Car-body plants and the integrators who equip them need a floor-mounted six-axis industrial arm that carries a spot-welding gun or a body panel between fixtures set all round it. Some fixtures stand behind the arm, and the cycle leaves no time to swivel to them. The arm runs two shifts a day in a guarded cell. When the wrist wears, fitters must be able to change it during a line stop without taking the rest of the arm apart.

The maker builds machinery, with its own foundry and machine shop, and expects to sell 300 arms a year. Nothing taller than 900 mm fits under its mill spindles, and two fitters with one crane assemble each arm. The control cabinet already exists.

| Need | Target or limit |
|---|---|
| Payload | 160 kg |
| Reach, swivel axis to wrist centre | 3,036 mm |
| Load moment about axes 4, 5, 6 | 1,079, 1,079, 566 N m |
| Swivel | whole circle, ±180° |
| Reach behind the base without swivelling | at least 2,000 mm |
| Speed, axes 1 to 3 | at least 100°/s |
| Speed, axes 4, 5, 6 | at least 150, 150, 230°/s |
| Repeatability | ±0.2 mm |
| Mass | at most 1,100 kg |
| Surrounding air | 0 to 45 °C |
| Tool face | six M10 on a 125 mm circle, 80 H7 recess, 10 H7 dowel hole |
| Floor plate | eight M20 anchors at (±255, ±185) and (±185, ±255) mm |
| Cabinet | 400 V servo drives, 24 V brake outputs |
| Works cost | at most 30,000 dollars |

## Design

**What three metres of reach asks of the shoulder**

I set the shoulder axis 312 mm ahead of the swivel axis and 600 mm above the floor. The lower arm is 1,100 mm long, and the wrist centre lies 1,610 mm along the forearm and 215 mm above the elbow axis. Stretched out, that gives 312 + 1,100 + √(1,610² + 215²) = 3,036 mm. The shoulder's limit of 80° forward costs 1,100 × (1 − sin 80°) = 17 mm of that.

The payload weighs 1,570 N. At the flange, 225 mm beyond the wrist centre, it puts 1,570 × 2.95 = 4,630 N m on the shoulder. The arm's own weight brings that to about 9,500 N m, by my estimate. The allowed 1,079 N m about axis 5 lets the load hang 0.69 m from that axis, or 0.46 m beyond the flange, which adds another 730 N m.

A 35 N m motor through a 192.75:1 reducer gives 35 × 192.75 × 0.85 = 5,700 N m, so something else has to carry the rest. A larger motor and reducer would cost more and make the hub bigger. A counterweight taking off 4,500 N m at 0.6 m would weigh 765 kg, which the mass limit rules out. I choose a gas spring between the turntable and a pin 212 mm from the shoulder axis. Pivot, axis and pin line up when the arm is nearly upright, so the spring pushes the arm back up from either side. With the arm 80° forward its lever is 185 mm, so even its lowest force, 26 kN, gives 4,800 N m. I estimate that 5,000 N m remain for the motor reaching forward and 5,300 reaching back.

A parallel link would let the elbow motor sit low down. It locks at its dead points, though, so the elbow would turn less than 180°. Working low down both in front of the base and behind it takes more, so the elbow gets its own motor and reducer and turns 270°. With the lower arm 65° back and the forearm folded over, the wrist centre is 2,300 mm behind the swivel axis.

**Driving the wrist from the elbow**

The three wrist motors weigh 10 kg each. At the wrist, 1.6 m farther out than the elbow, they would add 30 × 9.81 × 1.6 = 470 N m to the shoulder, less what the shafts add. I put them above the elbow axis and run three concentric shafts through the forearm: tubes of 55 × 3.5 and 28 × 2 mm, and a 16 mm bar.

Whirl settles their support. Held only at its ends, over 1.23 m, the 28 mm tube whirls at about 3,000 rpm, yet it must turn at 3,470. The bar would whirl near 1,200 rpm and must reach 3,570. Needle bearings at mid-span halve the spans and so raise these speeds about fourfold.

The forearm is cast aluminium. Its static stress near the root is about 18 MPa, twice that at peak torque, where A356-T6 endures some 60, so iron would bring some 30 kg and no strength that I need. From 0 to 45 °C the 1,094 mm casting grows about 0.5 mm more than the steel shafts. Each shaft is therefore fixed at the elbow and slides at the wrist, in a spline or a square. The same joints let the whole wrist slide off once twelve M8 screws are out.

A one-sided wrist would be simpler. But axis 4 can peak at 2,500 N m, and the main bearings of reducer 5 are rated at 2,150. The fork therefore has two cheeks, with a 6009 ball bearing between the far one and the wrist body. That cheek also holds three spur gears, which carry the drive of axis 6 round the joint.

**What each axis gets**

- **Swivel:** it carries no weight. At full stretch the inertia is about 3,500 kg m² (the load alone is 160 × 3.72² = 2,200), so the 7,800 N m peak reaches 120°/s in 0.9 s. Static overturning is about 13,000 N m, against 20,580 for the reducer's bearings. Braking the shoulder at its 12,200 N m peak, with the spring's 4,800, brings at least 17,000 and has to be worked out.
- **Shoulder:** 5,300 N m needed, or 6,030 with the load fully offset, 5,700 available.
- **Elbow:** about 4,320 N m, or 5,050 with the load fully offset, against 5,150, if weighing confirms it.
- **Roll, bend, twist:** 1,140, 1,220 and 570 N m, against 1,079, 1,079 and 566.

Two motor sizes, 5.5 and 2.7 kW, cover all six axes. I buy the motors, with brakes and encoders, and the cycloidal reducers, whose own bearings carry the joints, with the 6009 to help at the fork. Bearings, seals, bevel gears and the gas spring are bought too.

**Cables and a stop through the whole circle**

A swivel motor on the axis would block the best way for the cables. I stand it to one side, driving a 105-tooth gear on a hollow reducer. Thirteen leads run up a fixed tube with a 76 mm bore and twist along it as the turntable turns. Four serve the motors on the turntable; corrugated conduits 1,000 and 1,150 mm long carry the other nine past the shoulder and elbow. No cable enters the forearm.

A fixed stop would cost a few degrees at each end. Mine is a dog that slides 32 mm each way on a 40 mm bar. The turntable reaches 180° both ways and is stopped 1° later. In a crash, a ring of steel pipe beside the dog folds and is replaced; a set screw keeps each ring at its end of the bar.

**Making and assembling 300 a year**

Base, turntable, lower arm, elbow housing, wrist body and fork are ductile iron, sand-cast with cores. Weldments would need many plates, long welds and stress relief for the same hollow shapes, and at 300 a year the patterns pay for themselves. Castings ask for draft, 3 mm of machining stock, and bores that can be reached from a few sides.

The forearm is too long to stand under a spindle. It is milled lying in V-blocks, and a dowel and a diamond pin at each end locate it instead of a turned pilot. The 1.45 m lower arm lies flat too; only the M8 hole for its pin's set screw runs lengthwise and needs an angle head. The other reducer joints have a pilot and one diamond pin, which tolerates scatter in the hole distance. Spur gears are hobbed from case-hardening steel, hardened, and ground on their flanks.

Assembly goes upward: base, reducer and centre gear; turntable and its motor; lower arm; gas spring, fitted empty and then charged; elbow; shafts and forearm; wrist motors. The wrist is built and shimmed on a bench and goes on last, before the cables. Two fitters with one crane have still to try it. Each grease room has a nipple and a drain.

**Check against the brief**

- **Payload, 160 kg:** not shown for continuous work. At the flange it takes an estimated 5,300 of the shoulder's 5,700 N m, and some 300 more at 0 °C. With the load fully offset and the arm reaching back, the shoulder needs 6,030 N m. Lifting then takes 37 N m from a 35 N m motor, well inside its 88 N m peak but not continuous. The cycle's effective torque must be worked out; above 35 N m, motor or spring must grow.
- **Reach:** missed, 3,020 mm. The lower arm must grow by 17 mm.
- **Load moments:** met up to 5 rpm, the speed of the reducers' higher rating; twist has under 1% to spare. At full speed the same loads cost reducer life.
- **Swivel:** met, ±180°.
- **Reach behind:** met, 2,300 mm.
- **Speed:** met: 120, 115, 115, 174, 172 and 260°/s. The fastest motor turns at 3,850 of 4,000 rpm.
- **Repeatability:** to be tested. One arcminute of play in a reducer is 0.9 mm at full reach, so it depends on gravity keeping the gears on one flank, which it can't do for the swivel. The swivel must therefore come to each point from the same side, as it does in a repeated cycle, so that the play is taken up the same way each time; from the other side the arm may stand 0.9 mm off.
- **Mass:** met, 987 kg.
- **0 to 45 °C:** growth is allowed for; grease, motors and the gas spring, which loses about 7% of its force at 0 °C, are to be tested.
- **Tool face:** met. Tools must centre in the recess, as the 142 mm rim is no pilot.
- **Floor plate and cabinet:** met.
- **Wrist change:** the rest of the arm stays together, thanks to the sliding shafts and the single ring of screws. The time it takes, with the zeros to set again, is to be tested.
- **Works cost:** not costed, and to be priced before release. Iron castings, the gas spring in place of a larger drive, and only two motor sizes serve it.

Some weak spots stay open. Full load at full speed shortens the reducers' 6,000 rated hours. Two shifts a day make about 4,000 hours a year, so their mean load must stay well below the rated one, and their life is to be worked out from the buyer's cycle and tested. The shoulder's main bearings may see 13,300 of 14,000 N m, and only if the swivel takes at least 0.5 s to reach full speed; that rating is scaled from a smaller frame and needs the supplier's word, or else a larger reducer. With two axes at peak torque, the walls that brace the shoulder and the wrist gearbox reach an estimated 160 to 170 MPa. Ductile iron of grade 400 endures about 120 at a notch, so they must be thickened unless a fatigue sum clears them. The stop ring's folding force also needs a test. At full stretch and 120°/s the arm brings ½ × 3,500 × 2.1² = 7,700 J. At the estimated 140 kN my 82 mm ring folds by 56 mm and takes 140 × 56 = 7,800 J, barely enough alone. The swivel's brake adds some 2,200; a softer ring would need a thicker wall.

design.py (build123d, millimetres) builds the pieces and their assembly, and ends with product, the parts list, where each made piece names the folder of its shop programs. Its other words: bodies: what moves as one, the first standing still; joins: how the copies of a body hold; joints: a tree, each at 0 in the pose drawn; loops: pins that close a linkage; couples: gears, screws, belts and cables; followers: pushed along until they touch; springs: their two ends; cables: drawn only; order: each copy with the way it comes from, and how far; show: about six seconds of the product at work; stands: false if it is held, hung or bolted down; mounted: what a wall, door or bench holds; pushed: stays until it is moved on; carries: the load of its use; yearly: how many are made in a year; spec: the ratings, loads, sizes and flows of such a product; turn: leaves its place by turning; drives: what moves each axis; tools: tool points with their payload. Part 1 of 5:

FILE: design.py
from functools import cache
from math import acos, asin, atan2, cos, degrees, hypot, pi, radians, sin, tan
from typing import NamedTuple

from build123d import *


# ------------------------------------------------------------------ axes
SHOULDER_X, SHOULDER_Z = 312, 600
ARM_LENGTH, ELBOW_OFFSET, FOREARM_LENGTH, FLANGE_OUT = 1100, 215, 1610, 225
LEAN, RISE = 40, 36  # lower arm back from upright, forearm above level

ARM = Pos(SHOULDER_X, 0, SHOULDER_Z) * Rot(0, -LEAN, 0)  # z runs up the lower arm
ELBOW = ARM * Pos(0, 0, ARM_LENGTH) * Rot(0, LEAN - RISE, 0)  # x runs along the forearm
FORE = ELBOW * Pos(0, 0, ELBOW_OFFSET)  # on axis 4
WRIST = FORE * Pos(FOREARM_LENGTH, 0, 0)  # where axes 4, 5 and 6 meet

# ------------------------------------------------------------------ shop standards
STOCK, DRAFT, LEAD_IN = 3, 1, 0.5  # machining stock, casting draft, chamfer of seats and shafts
TIGHT, SNUG, FREE = 0.09, 0.01, 0.04  # a shaft is over its hole by a press fit or a k5 seat, or under it by a sliding fit
PILOT_PLAY = 0.03  # pilots over 100 across, in H7 seats
PITCH = {3: 0.5, 4: 0.7, 5: 0.8, 6: 1, 8: 1.25, 10: 1.5, 12: 1.75, 16: 2, 24: 1.5}  # M24 is the fine thread of a panel socket
TAP_DRILL = {3: 2.5, 4: 3.3, 5: 4.2, 6: 5, 8: 6.8, 10: 8.5, 12: 10.2, 16: 14, 24: 22.5}
CLEARANCE = {3: 3.4, 4: 4.5, 5: 5.5, 6: 6.6, 8: 9, 10: 11, 12: 13.5, 16: 17.5, 20: 22}
HEAD = {3: (5.5, 2.5), 4: (7, 3), 5: (8.5, 4), 6: (10, 5), 8: (13, 6), 10: (16, 8), 12: (18, 10), 16: (24, 14)}  # ISO 4762: head, key
SUNK_HEAD = 2.24  # ISO 10642: the head is so many diameters across
KEY = {15: (5, 5, 3), 20: (6, 6, 3.5), 24: (8, 7, 4), 30: (8, 5, 3.1), 35: (10, 8, 5), 50: (8, 7, 4)}  # DIN 6885: width, height, depth in the shaft; the hollow shafts 30 and 50 take low keys
CORD, GROOVE_W, GROOVE_D = 3, 4.15, 2.4  # O-rings and their grooves
RING_LEAD = (1.2, 30)  # lead-in of a seat that an O-ring enters: width and angle
BACKLASH = 0.04  # off each tooth, so 0.08 a mesh; the flanks are ground after hardening, for which the shop has no step
PORT, PORT_PITCH = 10, 1  # grease and gas ports are M10 x 1
DOWEL_D, DOWEL_DEPTH, GAUGE_HOLE = 8, 10, (6, 8)
DIAMOND_D, DIAMOND_LAND, DIAMOND_FLANK = 7.9, 1.6, 30  # a diamond pin's head: across its two lands, their width, and the angle of its reliefs
DIAMOND_SHANK = DOWEL_D + 0.02  # p6, tight in its H7 hole, so that the lands stay as they were set
SHIM = 0.5  # DIN 988; each is chosen at assembly to set its bevel gear's mesh
WAY = {"+X": Vector(1, 0, 0), "-X": Vector(-1, 0, 0), "+Y": Vector(0, 1, 0), "-Y": Vector(0, -1, 0), "+Z": Vector(0, 0, 1), "-Z": Vector(0, 0, -1)}
CENTRE = [(0, 0)]
ON_FLOOR = (Align.CENTER, Align.CENTER, Align.MIN)


# ------------------------------------------------------------------ places
def polar(r, angle, at=(0, 0)):
    return at[0] + r * cos(radians(angle)), at[1] + r * sin(radians(angle))


def ring(pcd, count, start=0, at=(0, 0)):
    return [polar(pcd / 2, start + 360 * k / count, at) for k in range(count)]


def grid(firsts, seconds):
    return [(a, b) for a in firsts for b in seconds]


def point(side, level, spot=(0, 0)):
    """A spot is (y, z) on a face that looks along X, (x, z) along Y and (x, y) along Z."""
    a, b = spot
    return Vector({"X": (level, a, b), "Y": (a, level, b), "Z": (a, b, level)}[side[1]])


def facing(side, level, spot=(0, 0), turn=0):
    """The place on that spot whose z points to that side."""
    return Plane(point(side, level, spot), x_dir=(0, 1, 0) if side[1] == "X" else (1, 0, 0), z_dir=WAY[side]).location * Rot(0, 0, turn)


def radial(r, angle, z=0, dip=0):
    """The place on a rim whose z points outward."""
    return Rot(0, 0, angle) * Pos(r, 0, z) * Rot(0, 90 + dip, 0)


# ------------------------------------------------------------------ outlines
def rounded(*corners):
    """The circles that round the corners (a, b, radius) of an anticlockwise polygon; hollow corners get a negative radius."""
    circles = []
    for k, (a, b, r) in enumerate(corners):
        back, on = ((Vector(*c[:2]) - Vector(a, b)).normalized() for c in (corners[k - 1], corners[(k + 1) % len(corners)]))
        centre = Vector(a, b) + (back + on) * (r / abs(back.cross(on).Z))
        circles.append((centre.X, centre.Y, r if on.cross(back).Z > 0 else -r))
    return circles


def oblong(a0, a1, b0, b1, r):
    return rounded((a0, b0, r), (a1, b0, r), (a1, b1, r), (a0, b1, r))


def arcs(circles, grow=0):
    """Start, middle and end of each arc of the line that is wrapped anticlockwise round the circles."""
    normals = [atan2(q[1] - p[1], q[0] - p[0]) - acos((p[2] - q[2]) / hypot(q[0] - p[0], q[1] - p[1])) for p, q in zip(circles, circles[1:] + circles[:1])]
    out = []
    for k, (a, b, r) in enumerate(circles):
        sweep = (normals[k] - normals[k - 1]) % (2 * pi) - 2 * pi * (r < 0)
        out.append([polar(r + grow, degrees(normals[k - 1] + sweep * t), (a, b)) for t in (0, 0.5, 1)])
    return out


def sketch(circles, axis, level, grow=0):
    """That outline as a face across the axis."""
    bows = [[point("+" + axis, level, p) for p in arc] for arc in arcs(circles, grow)]
    edges = []
    for bow, following in zip(bows, bows[1:] + bows[:1]):
        if (bow[0] - bow[1]).length > 1e-6:
            edges.append(Edge.make_three_point_arc(*bow))
        edges.append(Edge.make_line(bow[2], following[0]))
    return Face(Wire(edges))


def prism(circles, axis, start, end, draft=0, edge=0, both=False):
    """The outline drawn from start to end, narrowing by the draft, with the far edge (or both) rounded."""
    if draft:
        solid = Solid.make_loft([sketch(circles, axis, level, -abs(level - start) * tan(radians(draft))).outer_wire() for level in (start, end)], ruled=True)
    else:
        solid = Solid.extrude(sketch(circles, axis, start), WAY["+" + axis] * (end - start))
    if edge:
        ends = solid.edges().group_by(getattr(Axis, axis))[:: 1 if end > start else -1]
        solid = solid.fillet(edge, list(ends[-1]) + list(ends[0]) * both)
    return solid


def turned(profile, place=Location()):
    """Revolves (diameter, z) corners about the place's z axis; a third number rounds that corner."""
    if any(len(p) > 2 for p in profile):
        section = sketch(rounded(*[(p[0] / 2, p[1], p[2] if len(p) > 2 else 0) for p in profile]), "Y", 0)
    else:
        section = Face(Wire.make_polygon([(d / 2, 0, z) for d, z in profile]))
    return place * Solid.revolve(section, 360, Axis.Z)


def rod(d, axis, start, end, spot=(0, 0), edge=0, draft=0):
    """A round boss from start to end, with its far edge rounded."""
    length = abs(end - start)
    far = (d - 2 * length * tan(radians(draft)), length, edge)
    return turned([(0, 0), (d, 0), far, (0, length)], facing("-+"[end > start] + axis, start, spot))


def steps(start, *rows, lead=LEAD_IN):
    """A stepped outside or bore from rows (diameter, end). Corners that stand out are chamfered; lead is negative for a bore."""
    line, sign = [], 1 if lead > 0 else -1
    for k, (d, end) in enumerate(rows):
        before, after = (sign * (d - rows[n][0]) if 0 <= n < len(rows) else 9 for n in (k - 1, k + 1))
        first, last = (min(abs(lead), max(rise, 0) / 2) * (d > 0) for rise in (before, after))
        line += [(d - 2 * sign * first, start), (d, start + first), (d, end - last), (d - 2 * sign * last, end)]
        start = end
    return [p for k, p in enumerate(line) if k == 0 or hypot(p[0] - line[k - 1][0], p[1] - line[k - 1][1]) > 1e-6]


class Round(NamedTuple):
    """A lathe piece: outside and bore as (diameter, z) from its low end to its high end."""
    outside: list
    bore: list

    def solid(self):
        return turned(self.outside + self.bore[::-1])


def lathe(outside, bore=None, start=0):
    return Round(steps(start, *outside), steps(start, *(bore or [(0, outside[-1][1])]), lead=-LEAD_IN))


def groove(d, z):
    """Room for an O-ring in a pilot of that diameter."""
    return turned([(d - 2 * GROOVE_D, z - GROOVE_W / 2), (d + 2, z - GROOVE_W / 2), (d + 2, z + GROOVE_W / 2), (d - 2 * GROOVE_D, z + GROOVE_W / 2)])


def face_groove(d, z):
    """Room for an O-ring of that bore in a flat face."""
    inner, outer = d, d + 2 * GROOVE_W
    return turned([(inner, z - GROOVE_D), (outer, z - GROOVE_D), (outer, z + GROOVE_D), (inner, z + GROOVE_D)])


# ------------------------------------------------------------------ machined features
class Cut(NamedTuple):
    """One machined feature on the face that looks to side, repeated on its spots."""
    kind: str
    side: str
    level: float
    spots: list
    d: float = 0
    depth: float = 0
    cored: float = 0  # the hole that is there before
    size: int = 0  # the screw
    sink: float = 0  # depth of its counterbore
    outline: list = None
    pitch: float = 0
    deep: float = 0  # how deep the tap drill goes from the face, if that is set apart from the thread
    sealed: bool = False  # an O-ring enters it
    frame: Location = Location()  # for a hole that lies along no axis


def faced(side, level, d, cored=0, spots=CENTRE, stock=STOCK):
    return Cut("faced", side, level, spots, d, stock, cored)


def flat(side, level, outline, stock=STOCK):
    return Cut("flat", side, level, CENTRE, depth=stock, outline=outline)


def pocket(side, level, outline, depth):
    return Cut("pocket", side, level, CENTRE, depth=depth, outline=outline)


def bore(side, level, d, depth, cored=0, spots=CENTRE):
    return Cut("bore", side, level, spots, d, depth, cored)


def seat(side, level, d, depth, cored=0, spots=CENTRE, sealed=False):
    """An H7 bore with a lead-in."""
    return Cut("seat", side, level, spots, d, depth, cored, sealed=sealed)


def lead_of(cut):
    """Width and depth of the lead-in."""
    width, angle = RING_LEAD if cut.sealed else (LEAD_IN, 45)
    return width, width / tan(radians(angle))


def reamed(side, level, spots, d, depth):
    return Cut("reamed", side, level, spots, d, depth)


def drilled(side, level, spots, d, depth):
    return Cut("drilled", side, level, spots, d, depth)


def passing(side, level, spots, size, depth, sink=0):
    """Clearance holes for a screw, counterbored if sink is given."""
    return Cut("drilled", side, level, spots, CLEARANCE[size], depth, size=size, sink=sink)


def countersunk(side, level, spots, size, depth):
    return Cut("countersunk", side, level, spots, CLEARANCE[size], depth, size=size)


def tapped(side, level, spots, size, depth):
    return Cut("tapped", side, level, spots, size, depth, size=size, pitch=PITCH[size])


def port(side, level, spot, deep, frame=Location()):
    """A fine thread for a nipple or a taper plug, drilled on into its room."""
    return Cut("tapped", side, level, [spot], PORT, 12, size=PORT, pitch=PORT_PITCH, deep=deep, frame=frame)


def dowel_hole(side, level, spot):
    return reamed(side, level, [spot], DOWEL_D, DOWEL_DEPTH)


def zero_mark(place):
    """Each of axes 1 to 5 has a pair of these holes, one on each link; a two-pin gauge enters both at its zero"""
    return reamed("+Z", 0, CENTRE, *GAUGE_HOLE)._replace(frame=place)


def mouth(cut, spot=None):
    return cut.frame * facing(cut.side, cut.level, spot or cut.spots[0])


def tap_drill(cut):
    return TAP_DRILL[cut.size] if cut.pitch == PITCH[cut.size] else cut.size - cut.pitch


def sink_d(size):
    return HEAD[size][0] + 1


def drill_depth(cut):
    return cut.deep or cut.depth + (2.5 * cut.pitch if cut.kind == "tapped" else 1 if cut.kind == "reamed" else 0)


def room(cut):
    """The solids that a feature takes away."""
    sign, axis = (1 if cut.side[0] == "+" else -1), cut.side[1]
    if cut.outline:
        return [prism(cut.outline, axis, cut.level, cut.level + sign * cut.depth * (1 if cut.kind == "flat" else -1))]
    wall = [(cut.d, -cut.depth), (cut.d, 0)]
    if cut.kind == "faced":
        wall = [(cut.d, 0), (cut.d, cut.depth)]
    elif cut.kind in ("seat", "reamed"):
        width, depth = lead_of(cut)
        wall = [(cut.d, -cut.depth), (cut.d, -depth), (cut.d + 2 * width, 0)]
    elif cut.kind == "tapped":
        wall = [(tap_drill(cut), -drill_depth(cut)), (tap_drill(cut), -cut.depth)] + wall
    elif cut.kind == "countersunk":
        wall = [wall[0], (cut.d, (cut.d - SUNK_HEAD * cut.size) / 2), (SUNK_HEAD * cut.size, 0)]
    elif cut.sink:
        wall = [wall[0], (cut.d, -cut.sink), (sink_d(cut.size), -cut.sink), (sink_d(cut.size), 0)]
    tool = turned([(0, wall[0][1]), *wall, (0, wall[-1][1])])
    return [mouth(cut, spot) * tool for spot in cut.spots]


def machine(cuts):
    for cut in cuts:
        add(room(cut), mode=Mode.SUBTRACT)


def screw_places(cut, frame=Location()):
    """Where the heads bear in a pattern of clearance holes."""
    return [frame * facing(cut.side, cut.level, spot) * Pos(0, 0, -cut.sink) for spot in cut.spots]


def threads(*cuts):
    return [{"male": False, "d": c.size, "pitch": c.pitch, "from": mouth(c, s).position, "to": (mouth(c, s) * Pos(0, 0, -c.depth)).position} for c in cuts for s in c.spots]


def keyway_top(d):
    return d / 2 + KEY[d][1] - KEY[d][2] + 0.3


def keyway(d, start, end):
    """The slot in a hub of that bore, toward +x."""
    return prism(oblong(0, keyway_top(d), -KEY[d][0] / 2, KEY[d][0] / 2, 0), "Z", start, end)


def key_outline(d, middle, length):
    r = KEY[d][0] / 2
    return [(0, middle - length / 2 + r, r), (0, middle + length / 2 - r, r)]


def key_seat(d, middle, length):
    """The slot in a shaft, toward +x."""
    return Cut("slot", "+X", d / 2 + 1, CENTRE, KEY[d][0], KEY[d][2] + 1, outline=key_outline(d, middle, length))


def key_solid(d, middle, length, square=False):
    floor, half = d / 2 - KEY[d][2], KEY[d][0] / 2
    return prism(oblong(-half, half, middle - length / 2, middle + length / 2, 0) if square else key_outline(d, middle, length), "X", floor, floor + KEY[d][1])


# ------------------------------------------------------------------ gear teeth
def half_tooth(module, teeth, play, r):
    """Half the angle that a 20 degree involute tooth takes at that radius."""
    pitch, involute = module * teeth / 2, lambda a: tan(a) - a
    return (pi * module / 2 - play) / (2 * pitch) + involute(radians(20)) - involute(acos(min(pitch * cos(radians(20)) / r, 1)))


def flank(module, teeth, play):
    """Radius and half angle of a tooth at three heights."""
    pitch = module * teeth / 2
    low = max(pitch * cos(radians(20)), pitch - 1.25 * module)
    return [(r, half_tooth(module, teeth, play, r)) for r in (low + (pitch + module - low) * t for t in (0, 0.35, 1))]


def tooth_gaps(module, teeth):
    """All that the hob takes from the blank's rim; a tooth stands on +x."""
    side, root, edges = flank(module, teeth, BACKLASH), module * (teeth / 2 - 1.25), []
    for k in range(teeth):
        middle, foot = 360 * k / teeth, degrees(side[0][1])
        rising, falling = [polar(r, middle - degrees(h)) for r, h in side], [polar(r, middle + degrees(h)) for r, h in side[::-1]]
        floor = [polar(root, middle + foot), polar(root, middle + 360 / teeth - foot)] if side[0][0] > root + 0.01 else []
        chain = [falling[2], *floor, polar(side[0][0], middle + 360 / teeth - foot)]
        tip = [rising[2], polar(side[2][0] + 0.3, middle), falling[0]]
        edges += [Edge.make_three_point_arc(*rising), *map(Edge.make_line, tip, tip[1:]), Edge.make_three_point_arc(*falling), *map(Edge.make_line, chain, chain[1:])]
    return Face(Wire.make_circle(side[2][0] + 5), [Wire(edges)])


def hob(module, teeth, start, end):
    extrude(Pos(0, 0, start) * tooth_gaps(module, teeth), end - start, dir=(0, 0, 1), mode=Mode.SUBTRACT)


def tip_d(module, teeth):
    return module * (teeth + 2)


class Spline(NamedTuple):
    """An involute spline that slides in its hub."""
    module: float
    teeth: int
    minor: float  # the hub's bore before it is broached
    length: float

    @property
    def d(self):
        return tip_d(self.module, self.teeth)

    def hole(self):
        """The corners of the broached hole."""
        radii = (self.minor / 2, self.module * self.teeth / 2, self.d / 2 + 0.15)
        side = [(r, degrees(half_tooth(self.module, self.teeth, -FREE, r))) for r in radii]
        return [polar(r, 360 * k / self.teeth + way * h) for k in range(self.teeth) for way in (-1, 1) for r, h in side[::-way]]


def broach(spline, start, end):
    extrude(Face(Wire.make_polygon([(x, y, start) for x, y in spline.hole()])), end - start, dir=(0, 0, 1), mode=Mode.SUBTRACT)


def meshed(place, teeth, mate, mate_teeth, contact):
    """Turns a gear's place about its z until a gap takes its mate's tooth at the contact point."""
    here, there = ((p.inverse() * Pos(contact)).position for p in (place, mate))
    rim_ways = [Plane(p).z_dir.cross(contact - p.position).normalized() for p in (place, mate)]
    lead = -degrees(atan2(there.Y, there.X)) * mate_teeth * round(rim_ways[0].dot(rim_ways[1]))
    return place * Rot(0, 0, degrees(atan2(here.Y, here.X)) + ((lead + 180) % 360) / teeth)


# ------------------------------------------------------------------ standard parts
@cache
def make_cap_screw(size, length):
    """ISO 4762."""
    head, key = HEAD[size]
    with BuildPart() as screw:
        add(turned([(0, -length), (size - 1, -length), (size, 0.5 - length), (size, 0), (head, 0), (head, 0.9 * size), (0.88 * head, size), (0, size)]))
        with BuildSketch(Plane.XY.offset(size)):
            RegularPolygon(key / 2, 6, major_radius=False)
        extrude(amount=-0.55 * size, mode=Mode.SUBTRACT)
    return screw.part


@cache
def make_countersunk_screw(size, length):
    """ISO 10642."""
    with BuildPart() as screw:
        add(turned([(0, -length), (size - 1, -length), (size, 0.5 - length), (size, (1 - SUNK_HEAD) * size / 2), (SUNK_HEAD * size, 0), (0, 0)]))
        with BuildSketch():
            RegularPolygon(0.3 * size, 6, major_radius=False)
        extrude(amount=-0.44 * size, mode=Mode.SUBTRACT)
    return screw.part


@cache
def make_set_screw(size, length):
    """ISO 4026."""
    with BuildPart() as screw:
        add(turned([(0, -length), (size - 1, -length), (size, 0.5 - length), (size, 0), (0, 0)]))
        with BuildSketch():
            RegularPolygon(size / 4, 6, major_radius=False)
        extrude(amount=-0.4 * size, mode=Mode.SUBTRACT)
    return screw.part


@cache
def make_ring(inner, outer, width):
    """Needle cups, caps, washers, standoffs and plain tubes."""
    with BuildPart() as part:
        Cylinder(outer / 2, width, align=ON_FLOOR)
        if inner:
            Cylinder(inner / 2, width, align=ON_FLOOR, mode=Mode.SUBTRACT)
    return part.part


@cache
def make_shaft_seal(shaft, outer, width):
    """DIN 3760; its lip is drawn into the shaft."""
    with BuildPart() as seal:
        add(turned([(shaft + 2, 0), (outer, 0), (outer, width), (outer - 3, width), (outer - 3, 2), (shaft + 5, 2), (shaft + 4, width - 1), (shaft + 1, width - 1), (shaft - 0.4, width - 2.5)]))
    return seal.part


BEARINGS = {"6002": (15, 32, 9), "6201": (12, 32, 10), "6202": (15, 35, 11), "6903": (17, 30, 7), "30202": (15, 35, 11.75), "6006": (30, 55, 13), "6206": (30, 62, 16), "6009": (45, 75, 16), "6010": (50, 80, 16),
            "6818": (90, 115, 13)}
LISTED_BEARINGS = ("6002", "6201", "6202")
CONE_WIDTH, CUP_WIDTH = 11, 10  # ISO 355, for the 30202: its width in the table runs from the cone's back to the cup's


@cache
def make_bearing_ring(name, outer):
    """A taper roller bearing stands on its cone's back."""
    d, outside, width = BEARINGS[name]
    cone, cup = (CONE_WIDTH, CUP_WIDTH) if name == "30202" else (width, width)
    split = d + (outside - d) * (0.32 if name in LISTED_BEARINGS else 0.5)
    with BuildPart() as part:
        add(Pos(0, 0, width - cup) * make_ring(split + 0.6, outside, cup) if outer else make_ring(d, split, cone))
        if name not in LISTED_BEARINGS:  # the row of balls or rollers as one ring
            with Locations((0, 0, (width - cup + cone) / 2)):
                Torus(split / 2 + 0.15, (outside - d) / 8 + 0.03 * outer, mode=Mode.SUBTRACT if outer else Mode.ADD)
    return part.part


@cache
def make_dowel(d, length):
    """ISO 2338."""
    with BuildPart() as pin:
        add(turned([(0, 0), *steps(0, (d, length), lead=d / 10), (0, length)]))
    return pin.part


@cache
def make_diamond_pin():
    """A round shank below z = 0, and above it a head after DIN 6321 C, whose two lands look along y."""
    slope = tan(radians(DIAMOND_FLANK))
    tip = DIAMOND_D / 2 * cos(asin(DIAMOND_LAND / DIAMOND_D)) + DIAMOND_LAND / 2 / slope
    with BuildPart() as pin:
        with BuildSketch():
            Polygon((tip * slope, 0), (0, tip), (-tip * slope, 0), (0, -tip), align=None)
        extrude(amount=DOWEL_DEPTH)
        add(turned([(0, 0), (DIAMOND_D, 0), *steps(0, (DIAMOND_D, DOWEL_DEPTH), lead=DOWEL_D / 10)[2:], (0, DOWEL_DEPTH)]), mode=Mode.INTERSECT)
        add(turned([(0, -DOWEL_DEPTH), *steps(-DOWEL_DEPTH, (DIAMOND_SHANK, 0), lead=DOWEL_D / 10)[:2], (DIAMOND_SHANK, 0), (0, 0)]))
    return pin.part


class Clip(NamedTuple):
    """A circlip: its groove's diameter and width, its own thickness, and how far its back and its lugs stand out; negative in a bore."""
    d: float
    width: float
    thick: float
    back: float
    lug: float


def make_circlip(c):
    """DIN 471 or DIN 472, as it sits in its groove."""
    eye, spread = c.d / 2 + c.lug / 2, 14 if c.back > 0 else 18
    eyes, gap = [polar(eye, way * spread) for way in (-1, 1)], 1.5 if c.back > 0 else 2 * eye * sin(radians(spread)) + c.lug + 1
    with BuildPart() as clip:
        with BuildSketch():
            Circle(c.d / 2)
            with Locations((-abs(c.back) / 5 * (1 if c.back > 0 else -1), 0)):
                Circle(c.d / 2 + 0.8 * c.back, mode=Mode.ADD if c.back > 0 else Mode.SUBTRACT)
            with Locations(eyes):
                Circle(abs(c.lug) / 2 + 0.1)
            Circle(c.d / 2, mode=Mode.SUBTRACT if c.back > 0 else Mode.INTERSECT)
            with Locations((c.d / 2, 0)):
                Rectangle(3 * abs(c.lug), gap, mode=Mode.SUBTRACT)
            with Locations(eyes):
                Circle(0.85, mode=Mode.SUBTRACT)
        extrude(amount=c.thick)
    return clip.part


def make_spiral_ring(c):
    """Two turns of flat wire without lugs, for the groove of a DIN 472 circlip."""
    with BuildPart() as clip:
        add(make_ring(c.d + 2 * c.back, c.d, c.thick))
        for z, way in ((0, -1), (c.thick / 2, 1)):  # where each turn ends
            with Locations((c.d / 2, 4 * way, z)):
                Box(4 * abs(c.back), 6, c.thick / 2, align=ON_FLOOR, mode=Mode.SUBTRACT)
    return clip.part


@cache
def make_grease_nipple():
    """DIN 71412 A; its thread points to -z."""
    with BuildPart() as nipple:
        add(turned([(0, -5.5), (PORT - 1, -5.5), (PORT, -5), (PORT, 1), (5, 3), (4.5, 6), (6.5, 7.5), (6.5, 9), (4, 10.5), (0, 10.5)]))
        with BuildSketch():
            RegularPolygon(5.5, 6, major_radius=False)
        extrude(amount=3)
    return nipple.part


@cache
def make_o_ring(d):
    with BuildPart() as part:
        Torus((d + CORD) / 2, CORD / 2)
    return part.part


@cache
def make_key(d, length, square):
    """DIN 6885 A, or B with square ends, lying as in its shaft."""
    with BuildPart() as key:
        add(key_solid(d, 0, length, square))
    return key.part


BEVEL_MODULE = 2


class Bevel(NamedTuple):
    """A straight bevel gear, bought lapped, with its bore and keyway; its apex is the origin and its back lies at z = -back."""
    teeth: int
    mate_teeth: int
    face: float
    shaft: int
    hub: float
    back: float
    nose: float  # the part of the back that bears on an inner ring or a shoulder
    screw: int  # the end screw that clamps it, or its set screw
    screw_z: float = 0  # the set screw's height


def bevel_hole(b):
    return tapped("+X", b.hub / 2, [(0, b.screw_z)], b.screw, b.hub / 2 - keyway_top(b.shaft))


def bevel_front(b):
    """How far its front face lies from the apex."""
    cone = atan2(b.teeth, b.mate_teeth)
    length = BEVEL_MODULE * b.teeth / 2 / sin(cone)
    return (length * cos(cone) + 1.25 * BEVEL_MODULE * sin(cone)) * (1 - b.face / length)


@cache
def make_bevel(b):
    teeth, mate_teeth, face, shaft, hub, back, nose, _, _ = b
    m, cone = BEVEL_MODULE, atan2(teeth, mate_teeth)
    length = m * teeth / 2 / sin(cone)
    toe, virtual = 1 - face / length, m * teeth / 2 / cos(cone)

    def heel(height, across=0):
        return Vector(length * sin(cone) + height * cos(cone), across, height * sin(cone) - length * cos(cone))

    side = [(r * cos(h) - virtual, r * sin(h)) for r, h in flank(m, 2 * virtual / m, BACKLASH)]
    root, sunk = heel(-1.25 * m), -1.25 * m - 1
    with BuildPart() as gear:
        under = heel(-1.25 * m - 2.5)
        add(turned([(shaft, -back), (nose, -back), (nose, 1 - back), (hub, 1 - back), (hub, under.Z), (2 * under.X, under.Z), (2 * root.X, root.Z), (2 * root.X * toe, root.Z * toe), (shaft, root.Z * toe)]))
        sections = []
        for f in (0.997, toe + 0.003):
            left, right = ([heel(h, way * w) * f for h, w in side] for way in (-1, 1))
            chain = [right[0], heel(sunk, side[0][1]) * f, heel(sunk, -side[0][1]) * f, left[0]]
            sections.append(Wire([Edge.make_three_point_arc(*left), Edge.make_line(left[2], right[2]), Edge.make_three_point_arc(*right[::-1]), *map(Edge.make_line, chain, chain[1:])]))
        with PolarLocations(0, teeth):
            add(Solid.make_loft(sections, ruled=True))
        add(keyway(shaft, -back, 0), mode=Mode.SUBTRACT)
        if b.screw_z:
            machine([bevel_hole(b)._replace(kind="drilled", depth=(hub - shaft) / 2)])
    return gear.part


# ------------------------------------------------------------------ servo motors, bought; z runs out along the shaft from the flange face
class Motor(NamedTuple):
    frame: float
    flats: float
    flange: float
    length: float
    brake: float
    cap_d: float
    cap: float
    pilot: float
    pcd: float
    screw: int
    shaft: int
    out: float
    rotor: float
    stack: tuple  # where the stator's iron and the magnets begin and end
    end_turns: float
    post: float  # height of the power socket
    plug: float


MAIN = Motor(176, 110, 18, 220, 60, 90, 36, 114.3, 200, 12, 35, 79, 92, (-142, -40), 14, 28, 38)
SMALL = Motor(130, 78, 12, 132, 40, 70, 26, 110, 145, 8, 24, 50, 66, (-90, -24), 6, 8, 28)  # standard 180 and 130 servo flanges
MOTOR_PILOT, PLUG_LENGTH, SIGNAL_PLUG_D, PLUG_PIN = 4, 42, 20, 10


def motor_holes(m):
    return passing("-Z", -m.flange, ring(m.pcd, 4, 45), m.screw, m.flange)


def motor_section(m):
    a, b = m.frame / 2, m.flats / 2
    quarter = [(a, -b, 5), (a, b, 5), (b, b, 6)]
    return rounded(*[(x * c - y * s, x * s + y * c, r) for c, s in ((1, 0), (0, 1), (-1, 0), (0, -1)) for x, y, r in quarter])


def power_socket(m):
    return facing("+X", m.frame / 2 + m.post, (0, m.brake / 2 - m.length))


def signal_socket(m):
    return facing("+X", m.cap_d / 2 + 6, (0, -m.length - m.cap / 2))


def socket_pin(d):
    """The keyed nose of a socket."""
    return prism(oblong(-0.3 * d, 0.3 * d, -0.25 * d, 0.25 * d, 0.2 * d), "Z", 0, PLUG_PIN)


@cache
def make_motor_frame(m):
    half, joint = m.frame / 2, m.brake - m.length
    with BuildPart() as frame:
        add(prism(oblong(-half, half, -half, half, 14), "Z", 0, -m.flange))
        add(prism(motor_section(m), "Z", -m.flange, joint, edge=0.8))
        add(rod(m.pilot - PILOT_PLAY, "Z", 0, MOTOR_PILOT, edge=0.6))
        add([rod(m.flats * 1.3, "Z", -m.flange - 4, joint), rod(m.shaft + 5.06, "Z", -m.flange - 4, MOTOR_PILOT), face_groove(round(m.pilot + 4), 0)], mode=Mode.SUBTRACT)
        machine([motor_holes(m)])
    return frame.part


@cache
def make_motor_winding(m):
    """The wound stator"""
    rear, front = m.stack
    first, last = rear - m.end_turns, front + m.end_turns
    with BuildPart() as winding:
        add(turned([(m.rotor + 8, first), (m.flats * 1.2, first, 5), (m.flats * 1.2, rear), (m.flats * 1.3, rear), (m.flats * 1.3, front), (m.flats * 1.2, front), (m.flats * 1.2, last, 5),
                    (m.rotor + 8, last), (m.rotor + 8, front), (m.rotor + 1.5, front), (m.rotor + 1.5, rear), (m.rotor + 8, rear)]))
    return winding.part


@cache
def make_motor_rotor(m):
    """Shaft with key, magnets, brake disc and code disc"""
    joint, journal = m.brake - m.length, m.shaft + 5
    rows = [(m.cap_d - 24, -m.length - 9), (12, -m.length), (journal, joint - 22), (m.rotor, joint - 14), (journal, joint + 0.1), (journal + 10, m.stack[0]), (m.rotor, m.stack[1]),
            (journal + 10, -m.flange - 4.1), (journal, MOTOR_PILOT + 2), (m.shaft, m.out)]
    with BuildPart() as rotor:
        add(lathe(rows, start=-m.length - 11).solid())
        add(key_solid(m.shaft, m.out * 0.57, round(m.out * 0.7)))
    return rotor.part


@cache
def make_motor_brake(m):
    joint = m.brake - m.length
    with BuildPart() as brake:
        add(prism(motor_section(m), "Z", joint, -m.length, edge=2, both=True))
        add(prism(oblong(-0.6 * m.plug, 0.6 * m.plug, 4 - m.length, joint - 4, 4), "X", m.frame / 2 - 5, m.frame / 2 + m.post, edge=3))
        add(power_socket(m) * socket_pin(m.plug))
        add([rod(m.shaft + 5.06, "Z", joint, -m.length), rod(m.rotor + 4, "Z", joint - 13.5, joint - 22.5)], mode=Mode.SUBTRACT)
        add(Pos(0, 0, m.stack[0] - m.end_turns - 2) * make_ring(m.rotor + 4, m.flats * 1.2 + 4, m.end_turns + 2), mode=Mode.SUBTRACT)  # room for the wrist motors' rear end turns
    return brake.part


@cache
def make_motor_encoder(m):
    with BuildPart() as encoder:
        add(rod(m.cap_d, "Z", -m.length, -m.length - m.cap, edge=5))
        add(rod(SIGNAL_PLUG_D, "X", 0, m.cap_d / 2 + 6, (0, -m.length - m.cap / 2)))
        add(signal_socket(m) * socket_pin(SIGNAL_PLUG_D))
        add(rod(m.cap_d - 12, "Z", -m.length, -m.length - m.cap + 5), mode=Mode.SUBTRACT)
    return encoder.part


def plug_outlet(m, d):
    """Where the cable leaves: sideways on the main motors, to the rear on the wrist motors."""
    return Pos(0, 0, PLUG_LENGTH - 14) * facing("-X" if m is MAIN else "-Y", -d / 2 - 6)


@cache
def make_plug(m, d):
    """A keyed angle plug with its coupling nut."""
    with BuildPart() as plug:
        add(lathe([(d, 12), (0.8 * d, 16), (0.9 * d, PLUG_LENGTH - 3), (0.6 * d, PLUG_LENGTH)]).solid())
        add(plug_outlet(m, d) * rod(0.56 * d, "Z", -d / 2, 0, edge=1))
        add(socket_pin(d - 0.06), mode=Mode.SUBTRACT)
    return plug.part


# ------------------------------------------------------------------ cycloidal reducers, bought; z = 0 is the case's mounting face
class Reducer(NamedTuple):
    ratio: float
    flange_d: float
    flange: float
    pilot_d: float
    pilot: float
    body_d: float
    body: float
    carrier_d: float
    low: float
    high: float
    input_d: float
    case_holes: Cut
    carrier_holes: Cut
    face_ring: float  # bore of the O-ring in the carrier's output face; it lies between the grease and the bolts' way out
    case_pin: tuple  # spots of the dowels that clock it
    carrier_pin: tuple


NOTCH_FLOOR, NOTCH_WIDTH, NOTCH_ROOT = 38, 60, 188
TURNTABLE_BOLTS = [polar(155, a) for a in (46, 58, *range(127, 200, 12), *range(254, 303, 12))]
COVER_SCREWS = [polar(90, a) for a in (75, 135, 225, 285)]
RED1 = Reducer(35.6, 444, 70, 372, 30, 0, 0, 352, -40, 82, 136, passing("+Z", NOTCH_FLOOR, ring(408, 16, -2), 16, NOTCH_FLOOR, 16), tapped("+Z", 82, TURNTABLE_BOLTS, 16, 30), 280, polar(204, 9), polar(160, -20))
RED2 = Reducer(192.75, 364, 23, 320, 40, 320, 83, 284, -44, 90, 52, passing("+Z", 23, ring(342, 30), 10, 23, 11), passing("-Z", -44, ring(208, 24, 7.5), 12, 134, 13), 250, polar(171, 6), (84, 0))  # it fills the hub
RED3 = Reducer(185, 298, 24, 255, 50, 255, 48, 224, -58, 57, 52, passing("+Z", 24, ring(276, 20, 9), 10, 24, 11), passing("-Z", -58, ring(180, 12, 15), 16, 115, 17), 206, (138, 0), (90, 0))
# The reducer of axis 4 is a closed unit, whose case is the stepped collar of the wrist. Its grease stays between two seals on its hardened input; the spline inside that runs in paste.
ROLL_PINS, ROLL_FILLER, ROLL_DRAIN = [polar(94, a) for a in (60, 210)], port("+X", 103, (0, 14), 30), port("+Y", 103, (0, 14), 30)
RED4 = Reducer(49, 206, 28, 166, 14, 184, 52, 152, -14, 60, 65, tapped("-Z", 0, ring(188, 12, 15), 8, 17), passing("-Z", -14, ring(122, 10, 18), 10, 74, 11), 137, ROLL_PINS[0], (61, 0))
RED5 = Reducer(81, 196, 20, 160, 26, 160, 32, 136, -32, 34, 32, passing("+Z", 20, ring(180, 12), 8, 20, 9), passing("+Z", 34, ring(108, 14)[:7] + ring(108, 14)[8:], 8, 66, 10), 119, polar(90, 15), (-54, 0))
RED6 = Reducer(81, 180, 18, 118, 6, 146, 44, 112, 2, 53, 28, passing("+Z", 18, [polar(81.5, a + b) for a in range(45, 360, 90) for b in (-9, 9)], 8, 18, 9), tapped("+Z", 53, ring(72, 6, 30), 10, 22), 50, polar(81.5, 45), (35, 0))
RED6_FLATS, RED6_RING, BEVEL_SHAFT, BEVEL_SPIGOT = 156, 124, 20, 90
DOME_RING_Z, END_SEAL, END_SEAL_SUNK = 27, (RED4.input_d, 80, 8), 2
CENTRE_GEAR_HOLES = tapped("+Z", 97, ring(150, 8), 8, 14)


def pin_ring(r, play):
    """The case's ring of pins, which runs in the carrier between its two main bearings."""
    low, high = (2 * r.low + r.high) / 3, (r.low + 2 * r.high) / 3
    inner = r.carrier_d - (3 if r in (RED4, RED5) else 14)
    return turned([(inner - 2 * play, low - play), (r.carrier_d + 2, low - play), (r.carrier_d + 2, high + play), (inner - 2 * play, high + play)])


def pilot_ring_z(r):
    return -min(r.pilot / 2, 8)


def output_face(r):
    return r.low if r is RED5 else r.high


def make_reducer_case(r):
    with BuildPart() as case:
        rows = [(r.pilot_d - PILOT_PLAY, 0), (r.flange_d, r.flange)] + [(r.body_d - PILOT_PLAY * (r is RED5), r.body)] * (r.body > 0)
        add(lathe(rows, [(r.carrier_d + FREE, rows[-1][1])], -r.pilot).solid())
        add(pin_ring(r, 0))
        if r is RED1:  # pockets for the screw heads
            for x, y in r.case_holes.spots:
                add(Rot(0, 0, degrees(atan2(y, x))) * prism(oblong(NOTCH_ROOT, r.flange_d, -NOTCH_WIDTH / 2, NOTCH_WIDTH / 2, 10), "Z", NOTCH_FLOOR, r.flange), mode=Mode.SUBTRACT)
        if r is RED5:
            add(groove(r.body_d, DOME_RING_Z), mode=Mode.SUBTRACT)
            machine([passing("+Z", r.flange, COVER_SCREWS, 5, r.flange)])
        if r is RED6:
            Box(RED6_FLATS, RED6_FLATS, 200, mode=Mode.INTERSECT)
            add([turned([(r.body_d - 8, 30), (r.body_d + 2, 26), (r.body_d + 2, 37), (r.body_d - 8, 34)]), face_groove(RED6_RING, 0)], mode=Mode.SUBTRACT)
        elif r is RED4:
            machine([ROLL_FILLER, ROLL_DRAIN])
        else:
            add(groove(r.pilot_d, pilot_ring_z(r)), mode=Mode.SUBTRACT)
        machine([r.case_holes, reamed("-Z", 0, ROLL_PINS if r is RED4 else [r.case_pin], DOWEL_D, DOWEL_DEPTH + 1)])
    return case.part


def input_collar(r, play):
    middle = (r.low + r.high) / 2
    return rod(r.input_d + 8 + 2 * play, "Z", middle - 8 - play, middle + 8 + play)


def make_reducer_carrier(r):
    with BuildPart() as carrier:
        add(lathe([(r.carrier_d - PILOT_PLAY, r.high)], [(r.input_d + 0.06, r.high)], r.low).solid())
        if r is RED5:
            add(lathe([(BEVEL_SPIGOT - FREE, r.low + 2)], [(r.input_d + 0.06, r.low + 2)], r.low - 4).solid())
        add([pin_ring(r, 0.05), input_collar(r, 0.05), face_groove(r.face_ring, output_face(r))], mode=Mode.SUBTRACT)
        if r is RED4:
            machine([seat(side, level, END_SEAL[1], END_SEAL[2] + END_SEAL_SUNK) for side, level in (("-Z", r.low), ("+Z", r.high))])
        machine([r.carrier_holes, reamed("-Z" if r is RED5 else "+Z", output_face(r), [r.carrier_pin], DOWEL_D, DOWEL_DEPTH + 1)])
    return carrier.part


# ------------------------------------------------------------------ harness
LEADS = {  # diameter, place in the bundle, and place in the base's cable entry
    **{f"power {n + 1}": (14, (1, 16 * n - 16), (-6, 16 * n - 36)) for n in range(3)},
    **{name: (10, (-13, 12 * k - 18), spot) for k, (name, spot) in enumerate(zip(("power 4", "power 5", "power 6", "user"), grid((-6.5, 6.5), (12, 24))))},
    **{f"encoder {n + 1}": (7, (13.5, 8.5 * n - 21.25), (8, 8.5 * n - 40)) for n in range(6)},
}
THIN_LEAD, THIN_LEAD_SPOTS = 5, [(0, 36)]  # the battery's lead
# Each free loop runs in a corrugated robot conduit NW 56. Ribs in a holder and in a flange lock its ends; they aren't drawn
CONDUIT_D, CONDUIT_BORE, CONDUIT_GRIP = 67, 56, 30
GROMMET_RIM, GROMMET_THICK = 14, 4


def make_grommet(hole, bore_d=0):
    """Without a bore, it grips each lead in a hole of its size."""
    with BuildPart() as grommet:
        add(lathe([(hole + 1.5, 0), (hole + GROMMET_RIM, GROMMET_THICK)], [(bore_d, GROMMET_THICK)], -15).solid())
        if not bore_d:
            machine([drilled("+Z", GROMMET_THICK, [spot], d, 19) for d, spot, _ in LEADS.values()])
    return grommet.part


# the clamp is a bent saddle; the cables run along its y
SADDLE_SHEET, SADDLE_ROOM, SADDLE_SIZE, SADDLE_PITCH = 2, (58, 42), (98, 24), 82
SADDLE_HOLES = passing("+Z", SADDLE_SHEET, grid((-SADDLE_PITCH / 2, SADDLE_PITCH / 2), [0]), 6, SADDLE_SHEET)
HOLDER_SIZE = (SADDLE_SIZE[0], 40, 74)
HOLDER_HOLES = passing("+Z", HOLDER_SIZE[2], SADDLE_HOLES.spots, 6, HOLDER_SIZE[2], 24)
PORT_D, CONDUIT_FLANGE_D, CONDUIT_FLANGE_LENGTH = 72, 124, 42
CONDUIT_FLANGE_HOLES = passing("+Z", 10, ring(106, 4, 45), 6, 10)


def clamp_foot(spot, size, rim):
    (a, b), (length, width) = spot, size[:2]
    return oblong(a - length / 2 - rim, a + length / 2 + rim, b - width / 2 - rim, b + width / 2 + rim, 6)


def clamp_pad(at, size, depth):
    """The pads of the clamp and of both holders look toward -x."""
    return prism(clamp_foot(at[1:], size, 2), "X", at[0] + depth, at[0] - STOCK, 1)


def clamp_seat(at, size):
    return [flat("-X", at[0], clamp_foot(at[1:], size, 4)), tapped("-X", at[0], [(at[1] + a, at[2]) for a, _ in SADDLE_HOLES.spots], 6, 12)]


def make_conduit_holder():
    """The conduit leaves toward -y; behind its end a rubber star grips each lead. Its two halves are drawn as one"""
    length, width, high = HOLDER_SIZE
    with BuildPart() as holder:
        add(prism(oblong(-length / 2, length / 2, 0, high, 3), "Y", -width / 2, width / 2))
        machine([HOLDER_HOLES, bore("-Y", -width / 2, CONDUIT_D, CONDUIT_GRIP, spots=[(0, high / 2)])])
        machine([drilled("+Y", width / 2, [(up, high / 2 - across)], d, width) for d, (across, up), _ in LEADS.values()])
    return holder.part


def make_conduit_flange():
    """It is screwed over a port of the lower arm, and clamps the rim of the grommet there by a tenth."""
    bores = [(PORT_D + GROMMET_RIM + 1, 0.9 * GROMMET_THICK), (CONDUIT_BORE + 4, CONDUIT_FLANGE_LENGTH - CONDUIT_GRIP), (CONDUIT_D, CONDUIT_FLANGE_LENGTH)]
    with BuildPart() as flange:
        add(lathe([(CONDUIT_FLANGE_D, CONDUIT_FLANGE_HOLES.level), (CONDUIT_D + 13, CONDUIT_FLANGE_LENGTH)], bores).solid())
        machine([CONDUIT_FLANGE_HOLES])
    return flange.part


def make_harness_clamp():
    t, end, half, high = SADDLE_SHEET, SADDLE_SIZE[0] / 2, SADDLE_ROOM[0] / 2, SADDLE_ROOM[1]
    right = [(half, high, t), (half, 0, 2 * t), (end, 0, 0), (end, t, 0), (half + t, t, t), (half + t, high + t, 2 * t)]
    with BuildPart() as saddle:
        add(prism(rounded(*right, *[(-a, b, r) for a, b, r in right[::-1]]), "Y", -SADDLE_SIZE[1] / 2, SADDLE_SIZE[1] / 2))
        machine([SADDLE_HOLES])
    return saddle.part


def make_clamp_insert():
    """A split rubber block with a hole for each lead; the saddle squeezes it by 1.5."""
    (width, high), half = SADDLE_ROOM, SADDLE_SIZE[1] / 2 + 3
    with BuildPart() as insert:
        add(prism(oblong(-width / 2, width / 2, 0, high + 1.5, 3), "Y", -half, half))
        machine([drilled("+Y", half, [(up, high / 2 - across)], d, 2 * half) for d, (across, up), _ in LEADS.values()])
    return insert.part


# ------------------------------------------------------------------ base
FOOT, FOOT_TOP, FOOT_PAD, FOOT_INNER, FOOT_NOTCH = 290, 42, 15, 128, 62
DRUM_D, DRUM_BEND, DRUM_TOP_D, BASE_TOP = 481, 114, 452, 184
BASE_WALL, BASE_DECK = 14, (112, 128)
SIDE_BOX = (103, 277, 143)  # half length, reach, top
TUNNEL_HALF, TUNNEL_TOP, TUNNEL_END = 135, 166, -310
CABLE_WINDOW, BATTERY_WINDOW = (-117, -77, 42, 138), (-40, 110, 42, 138)
TUBE_D, TUBE_BORE, TUBE_FOOT, TUBE_TOP = 90, 76, 106, 372
DECK_BOSS_TOP = 136
ANCHORS = [(sx * a, sy * b) for sx in (-1, 1) for sy in (-1, 1) for a, b in ((255, 185), (185, 255))]  # eight M20
BOX_SCREWS, BATTERY_SCREWS = [(-126, 62), (-126, 124), (-97, 150)], grid((-50, 121), (36, 150))

EARTH_SPOT, ENTRY_AT, ENTRY_THICK = (-126, 93), (-100, 90), 20
BASE_DRAIN = port("+Y", 234, (0, 149), 60, Rot(0, 0, 9))  # grease outlet of axis 1, midway between two screws of the reducer's case
# The stop of axis 1 stands on the tunnel's roof. Its bushed dog slides on a bar, so that the turntable reaches 180 degrees each way; 1 further on the dog bottoms on a ring of steel pipe, which a set screw holds against the bar.
# The ring bears the drive's peak, 28 kN, which puts 135 MPa on the bar. A crash spends it: it folds at 140 kN over 56 mm and takes 7.8 kJ, all that the arm brings at full stretch and speed
STOP_AT, STOP_WALL, STOP_FLOOR, STOP_LUG = (-269, 6, TUNNEL_TOP + 2), 15, 20, 28
STOP_BAR_D, STOP_BAR_Z, STOP_RING, DOG_BUSH = 40, 53, (40.3, 48.3, 82), (40.02, 44.04, 40)  # ring and bush: bore, outside, length
DOG_SIZE, DOG_NOSE, DOG_PLAY = (65, 45, 89.5), (26, 23), 0.5  # the nose's width and height; it takes the outer half of the top
DOG_TRAVEL, DOG_REST = (STOP_LUG + DOG_NOSE[0]) / 2 + 5, 10  # it stays where it was last pushed
STOP_GAP = DOG_SIZE[1] / 2 + DOG_TRAVEL + STOP_RING[2]
STOP_SIZE = (80, 2 * (STOP_GAP + STOP_WALL), 80)
STOP_POCKET = pocket("+Z", STOP_SIZE[2], oblong(-DOG_SIZE[0] / 2 - DOG_PLAY, DOG_SIZE[0] / 2 + DOG_PLAY, -STOP_GAP, STOP_GAP, 8.5), STOP_SIZE[2] - STOP_FLOOR)
STOP_HOLES = passing("+Z", STOP_FLOOR, grid((-20, 20), (-69, -23, 23, 69)), 12, STOP_FLOOR + 1, 12)
STOP_SEAT = drilled("+Y", STOP_SIZE[1] / 2, [(0, STOP_BAR_Z)], STOP_BAR_D, STOP_SIZE[1] + 1)
STOP_LOCK_SCREW = (8, 16)
STOP_LOCK = tapped("-X", -STOP_SIZE[0] / 2, [(STOP_GAP + STOP_WALL / 2, STOP_BAR_Z)], STOP_LOCK_SCREW[0], 24)
RING_SCREW, RING_SHIFT = (6, 16), 0.16  # the screw pushes its ring so far off the bar's middle
RING_LOCK = tapped("+X", STOP_SIZE[0] / 2, [(way * (STOP_GAP - 6), STOP_BAR_Z) for way in (-1, 1)], RING_SCREW[0], 10)
DOG_BORE = seat("+Y", DOG_SIZE[1] / 2, round(DOG_BUSH[1]), DOG_SIZE[1] + 1, 0, [(0, STOP_BAR_Z - STOP_FLOOR - DOG_PLAY)])
STOP_PAD_X, STOP_PAD_Y = [(middle - size / 2, middle + size / 2) for middle, size in zip(STOP_AT[:2], STOP_SIZE)]
SWIVEL_MARK = 9  # angle of axis 1's zero marks, clear of the turntable's stop lug
BASE_JIG = [drilled("+Z", FOOT_TOP, grid((-264, 264), (-264, 264)), 10, FOOT_TOP - FOOT_PAD + 4), BASE_DRAIN, zero_mark(Rot(0, 0, SWIVEL_MARK) * facing("+X", 238.6, (0, 150)))]  # locating holes
BASE_CUTS = [
    flat("-Z", 0, oblong(-FOOT - 9, FOOT + 9, -FOOT - 9, FOOT + 9, 0)),
    faced("+Z", BASE_TOP, DRUM_TOP_D + 8, RED1.pilot_d - 10),
    seat("+Z", BASE_TOP, RED1.pilot_d, RED1.pilot + 2, RED1.pilot_d - 10, sealed=True),
    dowel_hole("+Z", BASE_TOP, RED1.case_pin),
    faced("+Z", DECK_BOSS_TOP, 130, TUBE_D - 8),
    seat("+Z", DECK_BOSS_TOP, TUBE_D, DECK_BOSS_TOP - BASE_DECK[0] + 1, TUBE_D - 8),
    tapped("+Z", BASE_TOP, RED1.case_holes.spots, 16, 32),
    bore("+Z", FOOT_TOP, 44, 2, spots=ANCHORS),
    passing("+Z", FOOT_TOP, ANCHORS, 20, FOOT_TOP + 1),
    flat("+Z", STOP_AT[2], oblong(STOP_PAD_X[0] - 2, STOP_PAD_X[1] + 2, STOP_PAD_Y[0] - 2, STOP_PAD_Y[1] + 2, 0), 8),
    tapped("+Z", STOP_AT[2], [(STOP_AT[0] + x, STOP_AT[1] + y) for x, y in STOP_HOLES.spots], 12, 20),
    flat("-X", TUNNEL_END, oblong(-TUNNEL_HALF - 9, TUNNEL_HALF + 9, FOOT_PAD - 5, TUNNEL_TOP + 9, 0), STOCK + 4),
    tapped("-X", TUNNEL_END, [*BOX_SCREWS, EARTH_SPOT, *BATTERY_SCREWS], 6, 12),
]


@cache
def base_outside():
    half, reach, top = SIDE_BOX
    with BuildPart() as base:
        add(turned([(0, FOOT_PAD), (DRUM_D + 20, FOOT_PAD), (DRUM_D + 20, FOOT_TOP - 3), (DRUM_D + 1, FOOT_TOP - 1, 8), (DRUM_D - 2, DRUM_BEND), (DRUM_TOP_D, BASE_TOP - 4), (DRUM_TOP_D - 1, BASE_TOP + STOCK),
                    (0, BASE_TOP + STOCK)]))
        for way in (-1, 1):
            # each side box runs out into both of its feet
            add(prism(rounded((-half - 32, FOOT_TOP - 1, 0), (4 - half, FOOT_TOP - 1, 0), (4 - half, FOOT_TOP + 27, 0), (-half - 1, FOOT_TOP + 27, 0), (-half - 2, FOOT_TOP, 25)), "Y", way * 190, way * (FOOT - 3)))
            add(prism(rounded((half, FOOT_PAD, 0), (half + 46, FOOT_PAD, 0), (half + 46, FOOT_TOP - 1, 0), (half + 24, FOOT_TOP, 25), (half, 2 * FOOT_TOP, 0)), "Y", way * 170, way * (reach - 22)))
            for near, far in ((135, FOOT), (-half + 5, -FOOT)):
                xs, ys = sorted((near, far)), sorted((way * FOOT_INNER, way * FOOT))
                add(prism(oblong(*xs, *ys, 5), "Z", FOOT_PAD, FOOT_TOP, DRAFT, 3))
                with BuildPart(mode=Mode.PRIVATE) as pad:
                    add(prism(oblong(*xs, *ys, 5), "Z", FOOT_PAD, -STOCK, DRAFT))
                    add(prism(oblong(far - FOOT_NOTCH, far + FOOT_NOTCH, way * FOOT - FOOT_NOTCH, way * FOOT + FOOT_NOTCH, 8), "Z", -STOCK, FOOT_PAD, DRAFT), mode=Mode.SUBTRACT)
                add(pad.part)
        add(prism(oblong(0, 256, -150, 150, 5), "Z", FOOT_PAD, FOOT_TOP - 2, DRAFT, 3))
        add(prism(oblong(200, 268, -21, 21, 5), "Z", FOOT_PAD, FOOT_TOP - 1, DRAFT, 3))
        add(prism(oblong(-half - 2, half + 2, -reach - 2, reach + 2, 8), "Z", FOOT_PAD, top, DRAFT, 4))
        add(prism(oblong(TUNNEL_END - STOCK - 3, -150, -TUNNEL_HALF - 2, TUNNEL_HALF + 2, 8), "Z", FOOT_PAD, TUNNEL_TOP, DRAFT, 4))
        (near, far), roof = STOP_PAD_Y, STOP_AT[2] + STOCK  # the stop's pad, with a bracket under each end
        add(prism(rounded((near, TUNNEL_TOP - 16, 4), (5 - TUNNEL_HALF, TUNNEL_TOP - 60, 0), (TUNNEL_HALF - 5, TUNNEL_TOP - 60, 0), (far, TUNNEL_TOP - 16, 4), (far, roof, 0), (near, roof, 0)), "X", *STOP_PAD_X))
        add(Rot(0, 0, SWIVEL_MARK) * prism(oblong(205, 240, -22, 22, 12), "Z", DRUM_BEND - 10, BASE_TOP - 6, 2, 8))  # pad for the zero mark
        add(rod(RED1.pilot_d - 2 * STOCK, "Z", BASE_TOP + STOCK, BASE_DECK[1], edge=8, draft=2), mode=Mode.SUBTRACT)
        add(rod(122, "Z", BASE_DECK[1], DECK_BOSS_TOP + STOCK, draft=3))
    return base.part


@cache
def base_core():
    """The room under the deck, in the side boxes and in the tunnel"""
    half, reach, _ = SIDE_BOX
    wall = TUNNEL_END + 20
    with BuildPart() as core:
        add(rod(DRUM_D - 2 * BASE_WALL, "Z", FOOT_PAD, BASE_DECK[0], edge=10, draft=DRAFT))
        add(prism(oblong(BASE_WALL - half, half - BASE_WALL, BASE_WALL - reach, reach - BASE_WALL, 10), "Z", FOOT_PAD, BASE_DECK[0] - 2, edge=6))
        add(prism(oblong(BASE_WALL - TUNNEL_HALF, TUNNEL_HALF - BASE_WALL, FOOT_PAD + BASE_WALL, CABLE_WINDOW[3], 8), "X", wall, -238))
        add(prism(oblong(BASE_WALL - TUNNEL_HALF, TUNNEL_HALF - BASE_WALL, FOOT_PAD + BASE_WALL, BASE_DECK[0] - 4, 8), "X", -240, -150))
        for window in (CABLE_WINDOW, BATTERY_WINDOW):
            add(prism(oblong(*window, 8), "X", TUNNEL_END - 10, wall + 1))
        add(rod(TUBE_D - 2 * STOCK, "Z", BASE_DECK[0] - 5, DECK_BOSS_TOP + STOCK))
    return core.part


def make_base():
    with BuildPart() as base:
        add(base_outside())
        add(base_core(), mode=Mode.SUBTRACT)
        machine(BASE_JIG + BASE_CUTS)
    return base.part


def make_stop_frame():
    with BuildPart() as frame:
        Box(*STOP_SIZE, align=ON_FLOOR)
        machine([STOP_POCKET, STOP_HOLES, STOP_SEAT, STOP_LOCK, RING_LOCK])
    return frame.part


def make_stop_bar():
    return make_ring(0, STOP_BAR_D - FREE, STOP_SIZE[1])


def make_stop_ring():
    return make_ring(*STOP_RING)


def make_stop_dog():
    (width, length, high), (nose, rise) = DOG_SIZE, DOG_NOSE
    with BuildPart() as dog:
        Box(width, length, high - rise, align=ON_FLOOR)
        with Locations((-width / 4, 0, high - rise)):
            Box(width / 2, nose, rise, align=ON_FLOOR)
        machine([DOG_BORE])
    return dog.part


def make_cable_entry():
    """A split rubber block that grips each lead in a hole of its size"""
    y0, y1, z0, z1 = CABLE_WINDOW
    holes = [(d, spot) for d, _, spot in LEADS.values()] + [(THIN_LEAD, spot) for spot in THIN_LEAD_SPOTS]
    with BuildPart() as entry:
        add(prism(oblong(y0 - 1, y1 + 1, z0 - 1, z1 + 1, 9), "X", TUNNEL_END, TUNNEL_END + ENTRY_THICK))
        machine([drilled("-X", TUNNEL_END, [(ENTRY_AT[0] + y, ENTRY_AT[1] + z)], d, ENTRY_THICK) for d, (y, z) in holes])
    return entry.part


LUG_THICK, LUG_REACH, LOCK_WASHER = 1, 22, (6.4, 11, 0.7)  # the washer is drawn flat, without its teeth


def make_earth_lug():
    """A ring terminal with its barrel toward -x"""
    with BuildPart() as lug:
        add(prism([(0, 0, 6), (4 - LUG_REACH, 0, 2.5)], "Z", 0, LUG_THICK))
        add(rod(6, "X", -10, -LUG_REACH, (0, 3.2)))
        machine([passing("+Z", LUG_THICK, CENTRE, 6, LUG_THICK)])
    return lug.part


@cache
def make_clinch_nut():
    with BuildPart() as nut:
        add(turned([(5, -0.9), (CLINCH_HOLE, -0.9), (CLINCH_HOLE, 0), (8.7, 0), (8.7, 2), (5, 2)]))
    return nut.part


# connector box: a frame and a wrap, bent from sheet and welded along their edges
SHEET, BEND, BOX_BEND = 3, 3, 9
PLATE_SHEET, CLINCH_HOLE = 4, 6.4
BOX_Y, BOX_Z, BOX_DEPTH = (-270, -68), (22, 247), 120
BOX_BACK = TUNNEL_END - BOX_DEPTH
BOX_OPENING, PLATE_SIZE, PLATE_SCREWS = (-248, -88, 48, 200), (-268, -70, 33, 215), grid((-258, -80), (42, 206))


class Socket(NamedTuple):
    """A bulkhead housing of size 24 B or 16 B with its insert: where it stands, the length of its cut-out, the pitch of its screws, and its pins"""
    spot: tuple
    cutout: float
    pitch: float
    columns: int
    rows: int
    pin: float


SOCKET_CUTOUT, SOCKET_PITCH = 35, 32  # across, for all sizes
SOCKETS = {"Harness socket": Socket((-115, 124), 112, 130, 2, 5, 6), "Wrist power socket": Socket((-169, 124), 86, 103, 3, 7, 4), "Signal socket": Socket((-223, 124), 86, 103, 6, 12, 1.6)}


def socket_holes(s):
    return passing("+Z", 5, grid((-SOCKET_PITCH / 2, SOCKET_PITCH / 2), (-s.pitch / 2, s.pitch / 2)), 4, 5)


SOCKET_SCREWS = [(s.spot[0] + a, s.spot[1] + b) for s in SOCKETS.values() for a, b in socket_holes(s).spots]
BATTERY_COVER = (-62, 133, 24, 162)
BOARD_SIZE, BOARD_THICK, BOARD_AT, BOARD_PITCH, STANDOFF_LENGTH = (120, 76), 1.6, (35, 90), (110, 66), 10
BOARD_HOLES = grid((-BOARD_PITCH[0] / 2, BOARD_PITCH[0] / 2), (-BOARD_PITCH[1] / 2, BOARD_PITCH[1] / 2))
BATTERY_PLUG, CELL_HOLDERS, HOLDER_PEGS = (-48, 0), grid([8], (14, -14)), (10.4, 27.4)  # on the board
STANDOFF_SPOTS, STANDOFF_D = [(BOARD_AT[0] + a, BOARD_AT[1] + b) for a, b in BOARD_HOLES], 4.2
BOX_HOLES = passing("-X", TUNNEL_END - SHEET, BOX_SCREWS, 6, SHEET)
EARTH_GRIP = SHEET + LUG_THICK + LOCK_WASHER[2]
EARTH_HOLE = passing("-X", TUNNEL_END - EARTH_GRIP, [EARTH_SPOT], 6, EARTH_GRIP)
PLATE_HOLES = passing("-X", BOX_BACK - PLATE_SHEET, PLATE_SCREWS, 5, PLATE_SHEET)
BATTERY_HOLES = passing("-X", TUNNEL_END - SHEET, BATTERY_SCREWS, 6, SHEET)


def socket_window(s):
    return oblong(s.spot[0] - SOCKET_CUTOUT / 2, s.spot[0] + SOCKET_CUTOUT / 2, s.spot[1] - s.cutout / 2, s.spot[1] + s.cutout / 2, 3)


def make_box_frame():
    (y0, y1), (z0, z1) = BOX_Y, BOX_Z
    with BuildPart() as frame:
        add(prism(oblong(BOX_BACK - 20, TUNNEL_END, y0, y1, BEND + SHEET), "Z", z0, z1))
        add(prism(oblong(BOX_BACK - 20, TUNNEL_END - SHEET, y0 + SHEET, y1 - SHEET, BEND), "Z", z0, z1), mode=Mode.SUBTRACT)
        add(prism(oblong(BOX_BACK + SHEET, 0, z0 + SHEET, z1 - SHEET, BOX_BEND), "Y", y0, y1), mode=Mode.INTERSECT)
        add(prism(oblong(CABLE_WINDOW[0], CABLE_WINDOW[1] - 6, *CABLE_WINDOW[2:], 8), "X", TUNNEL_END, TUNNEL_END - SHEET), mode=Mode.SUBTRACT)
        machine([BOX_HOLES, EARTH_HOLE])
    return frame.part
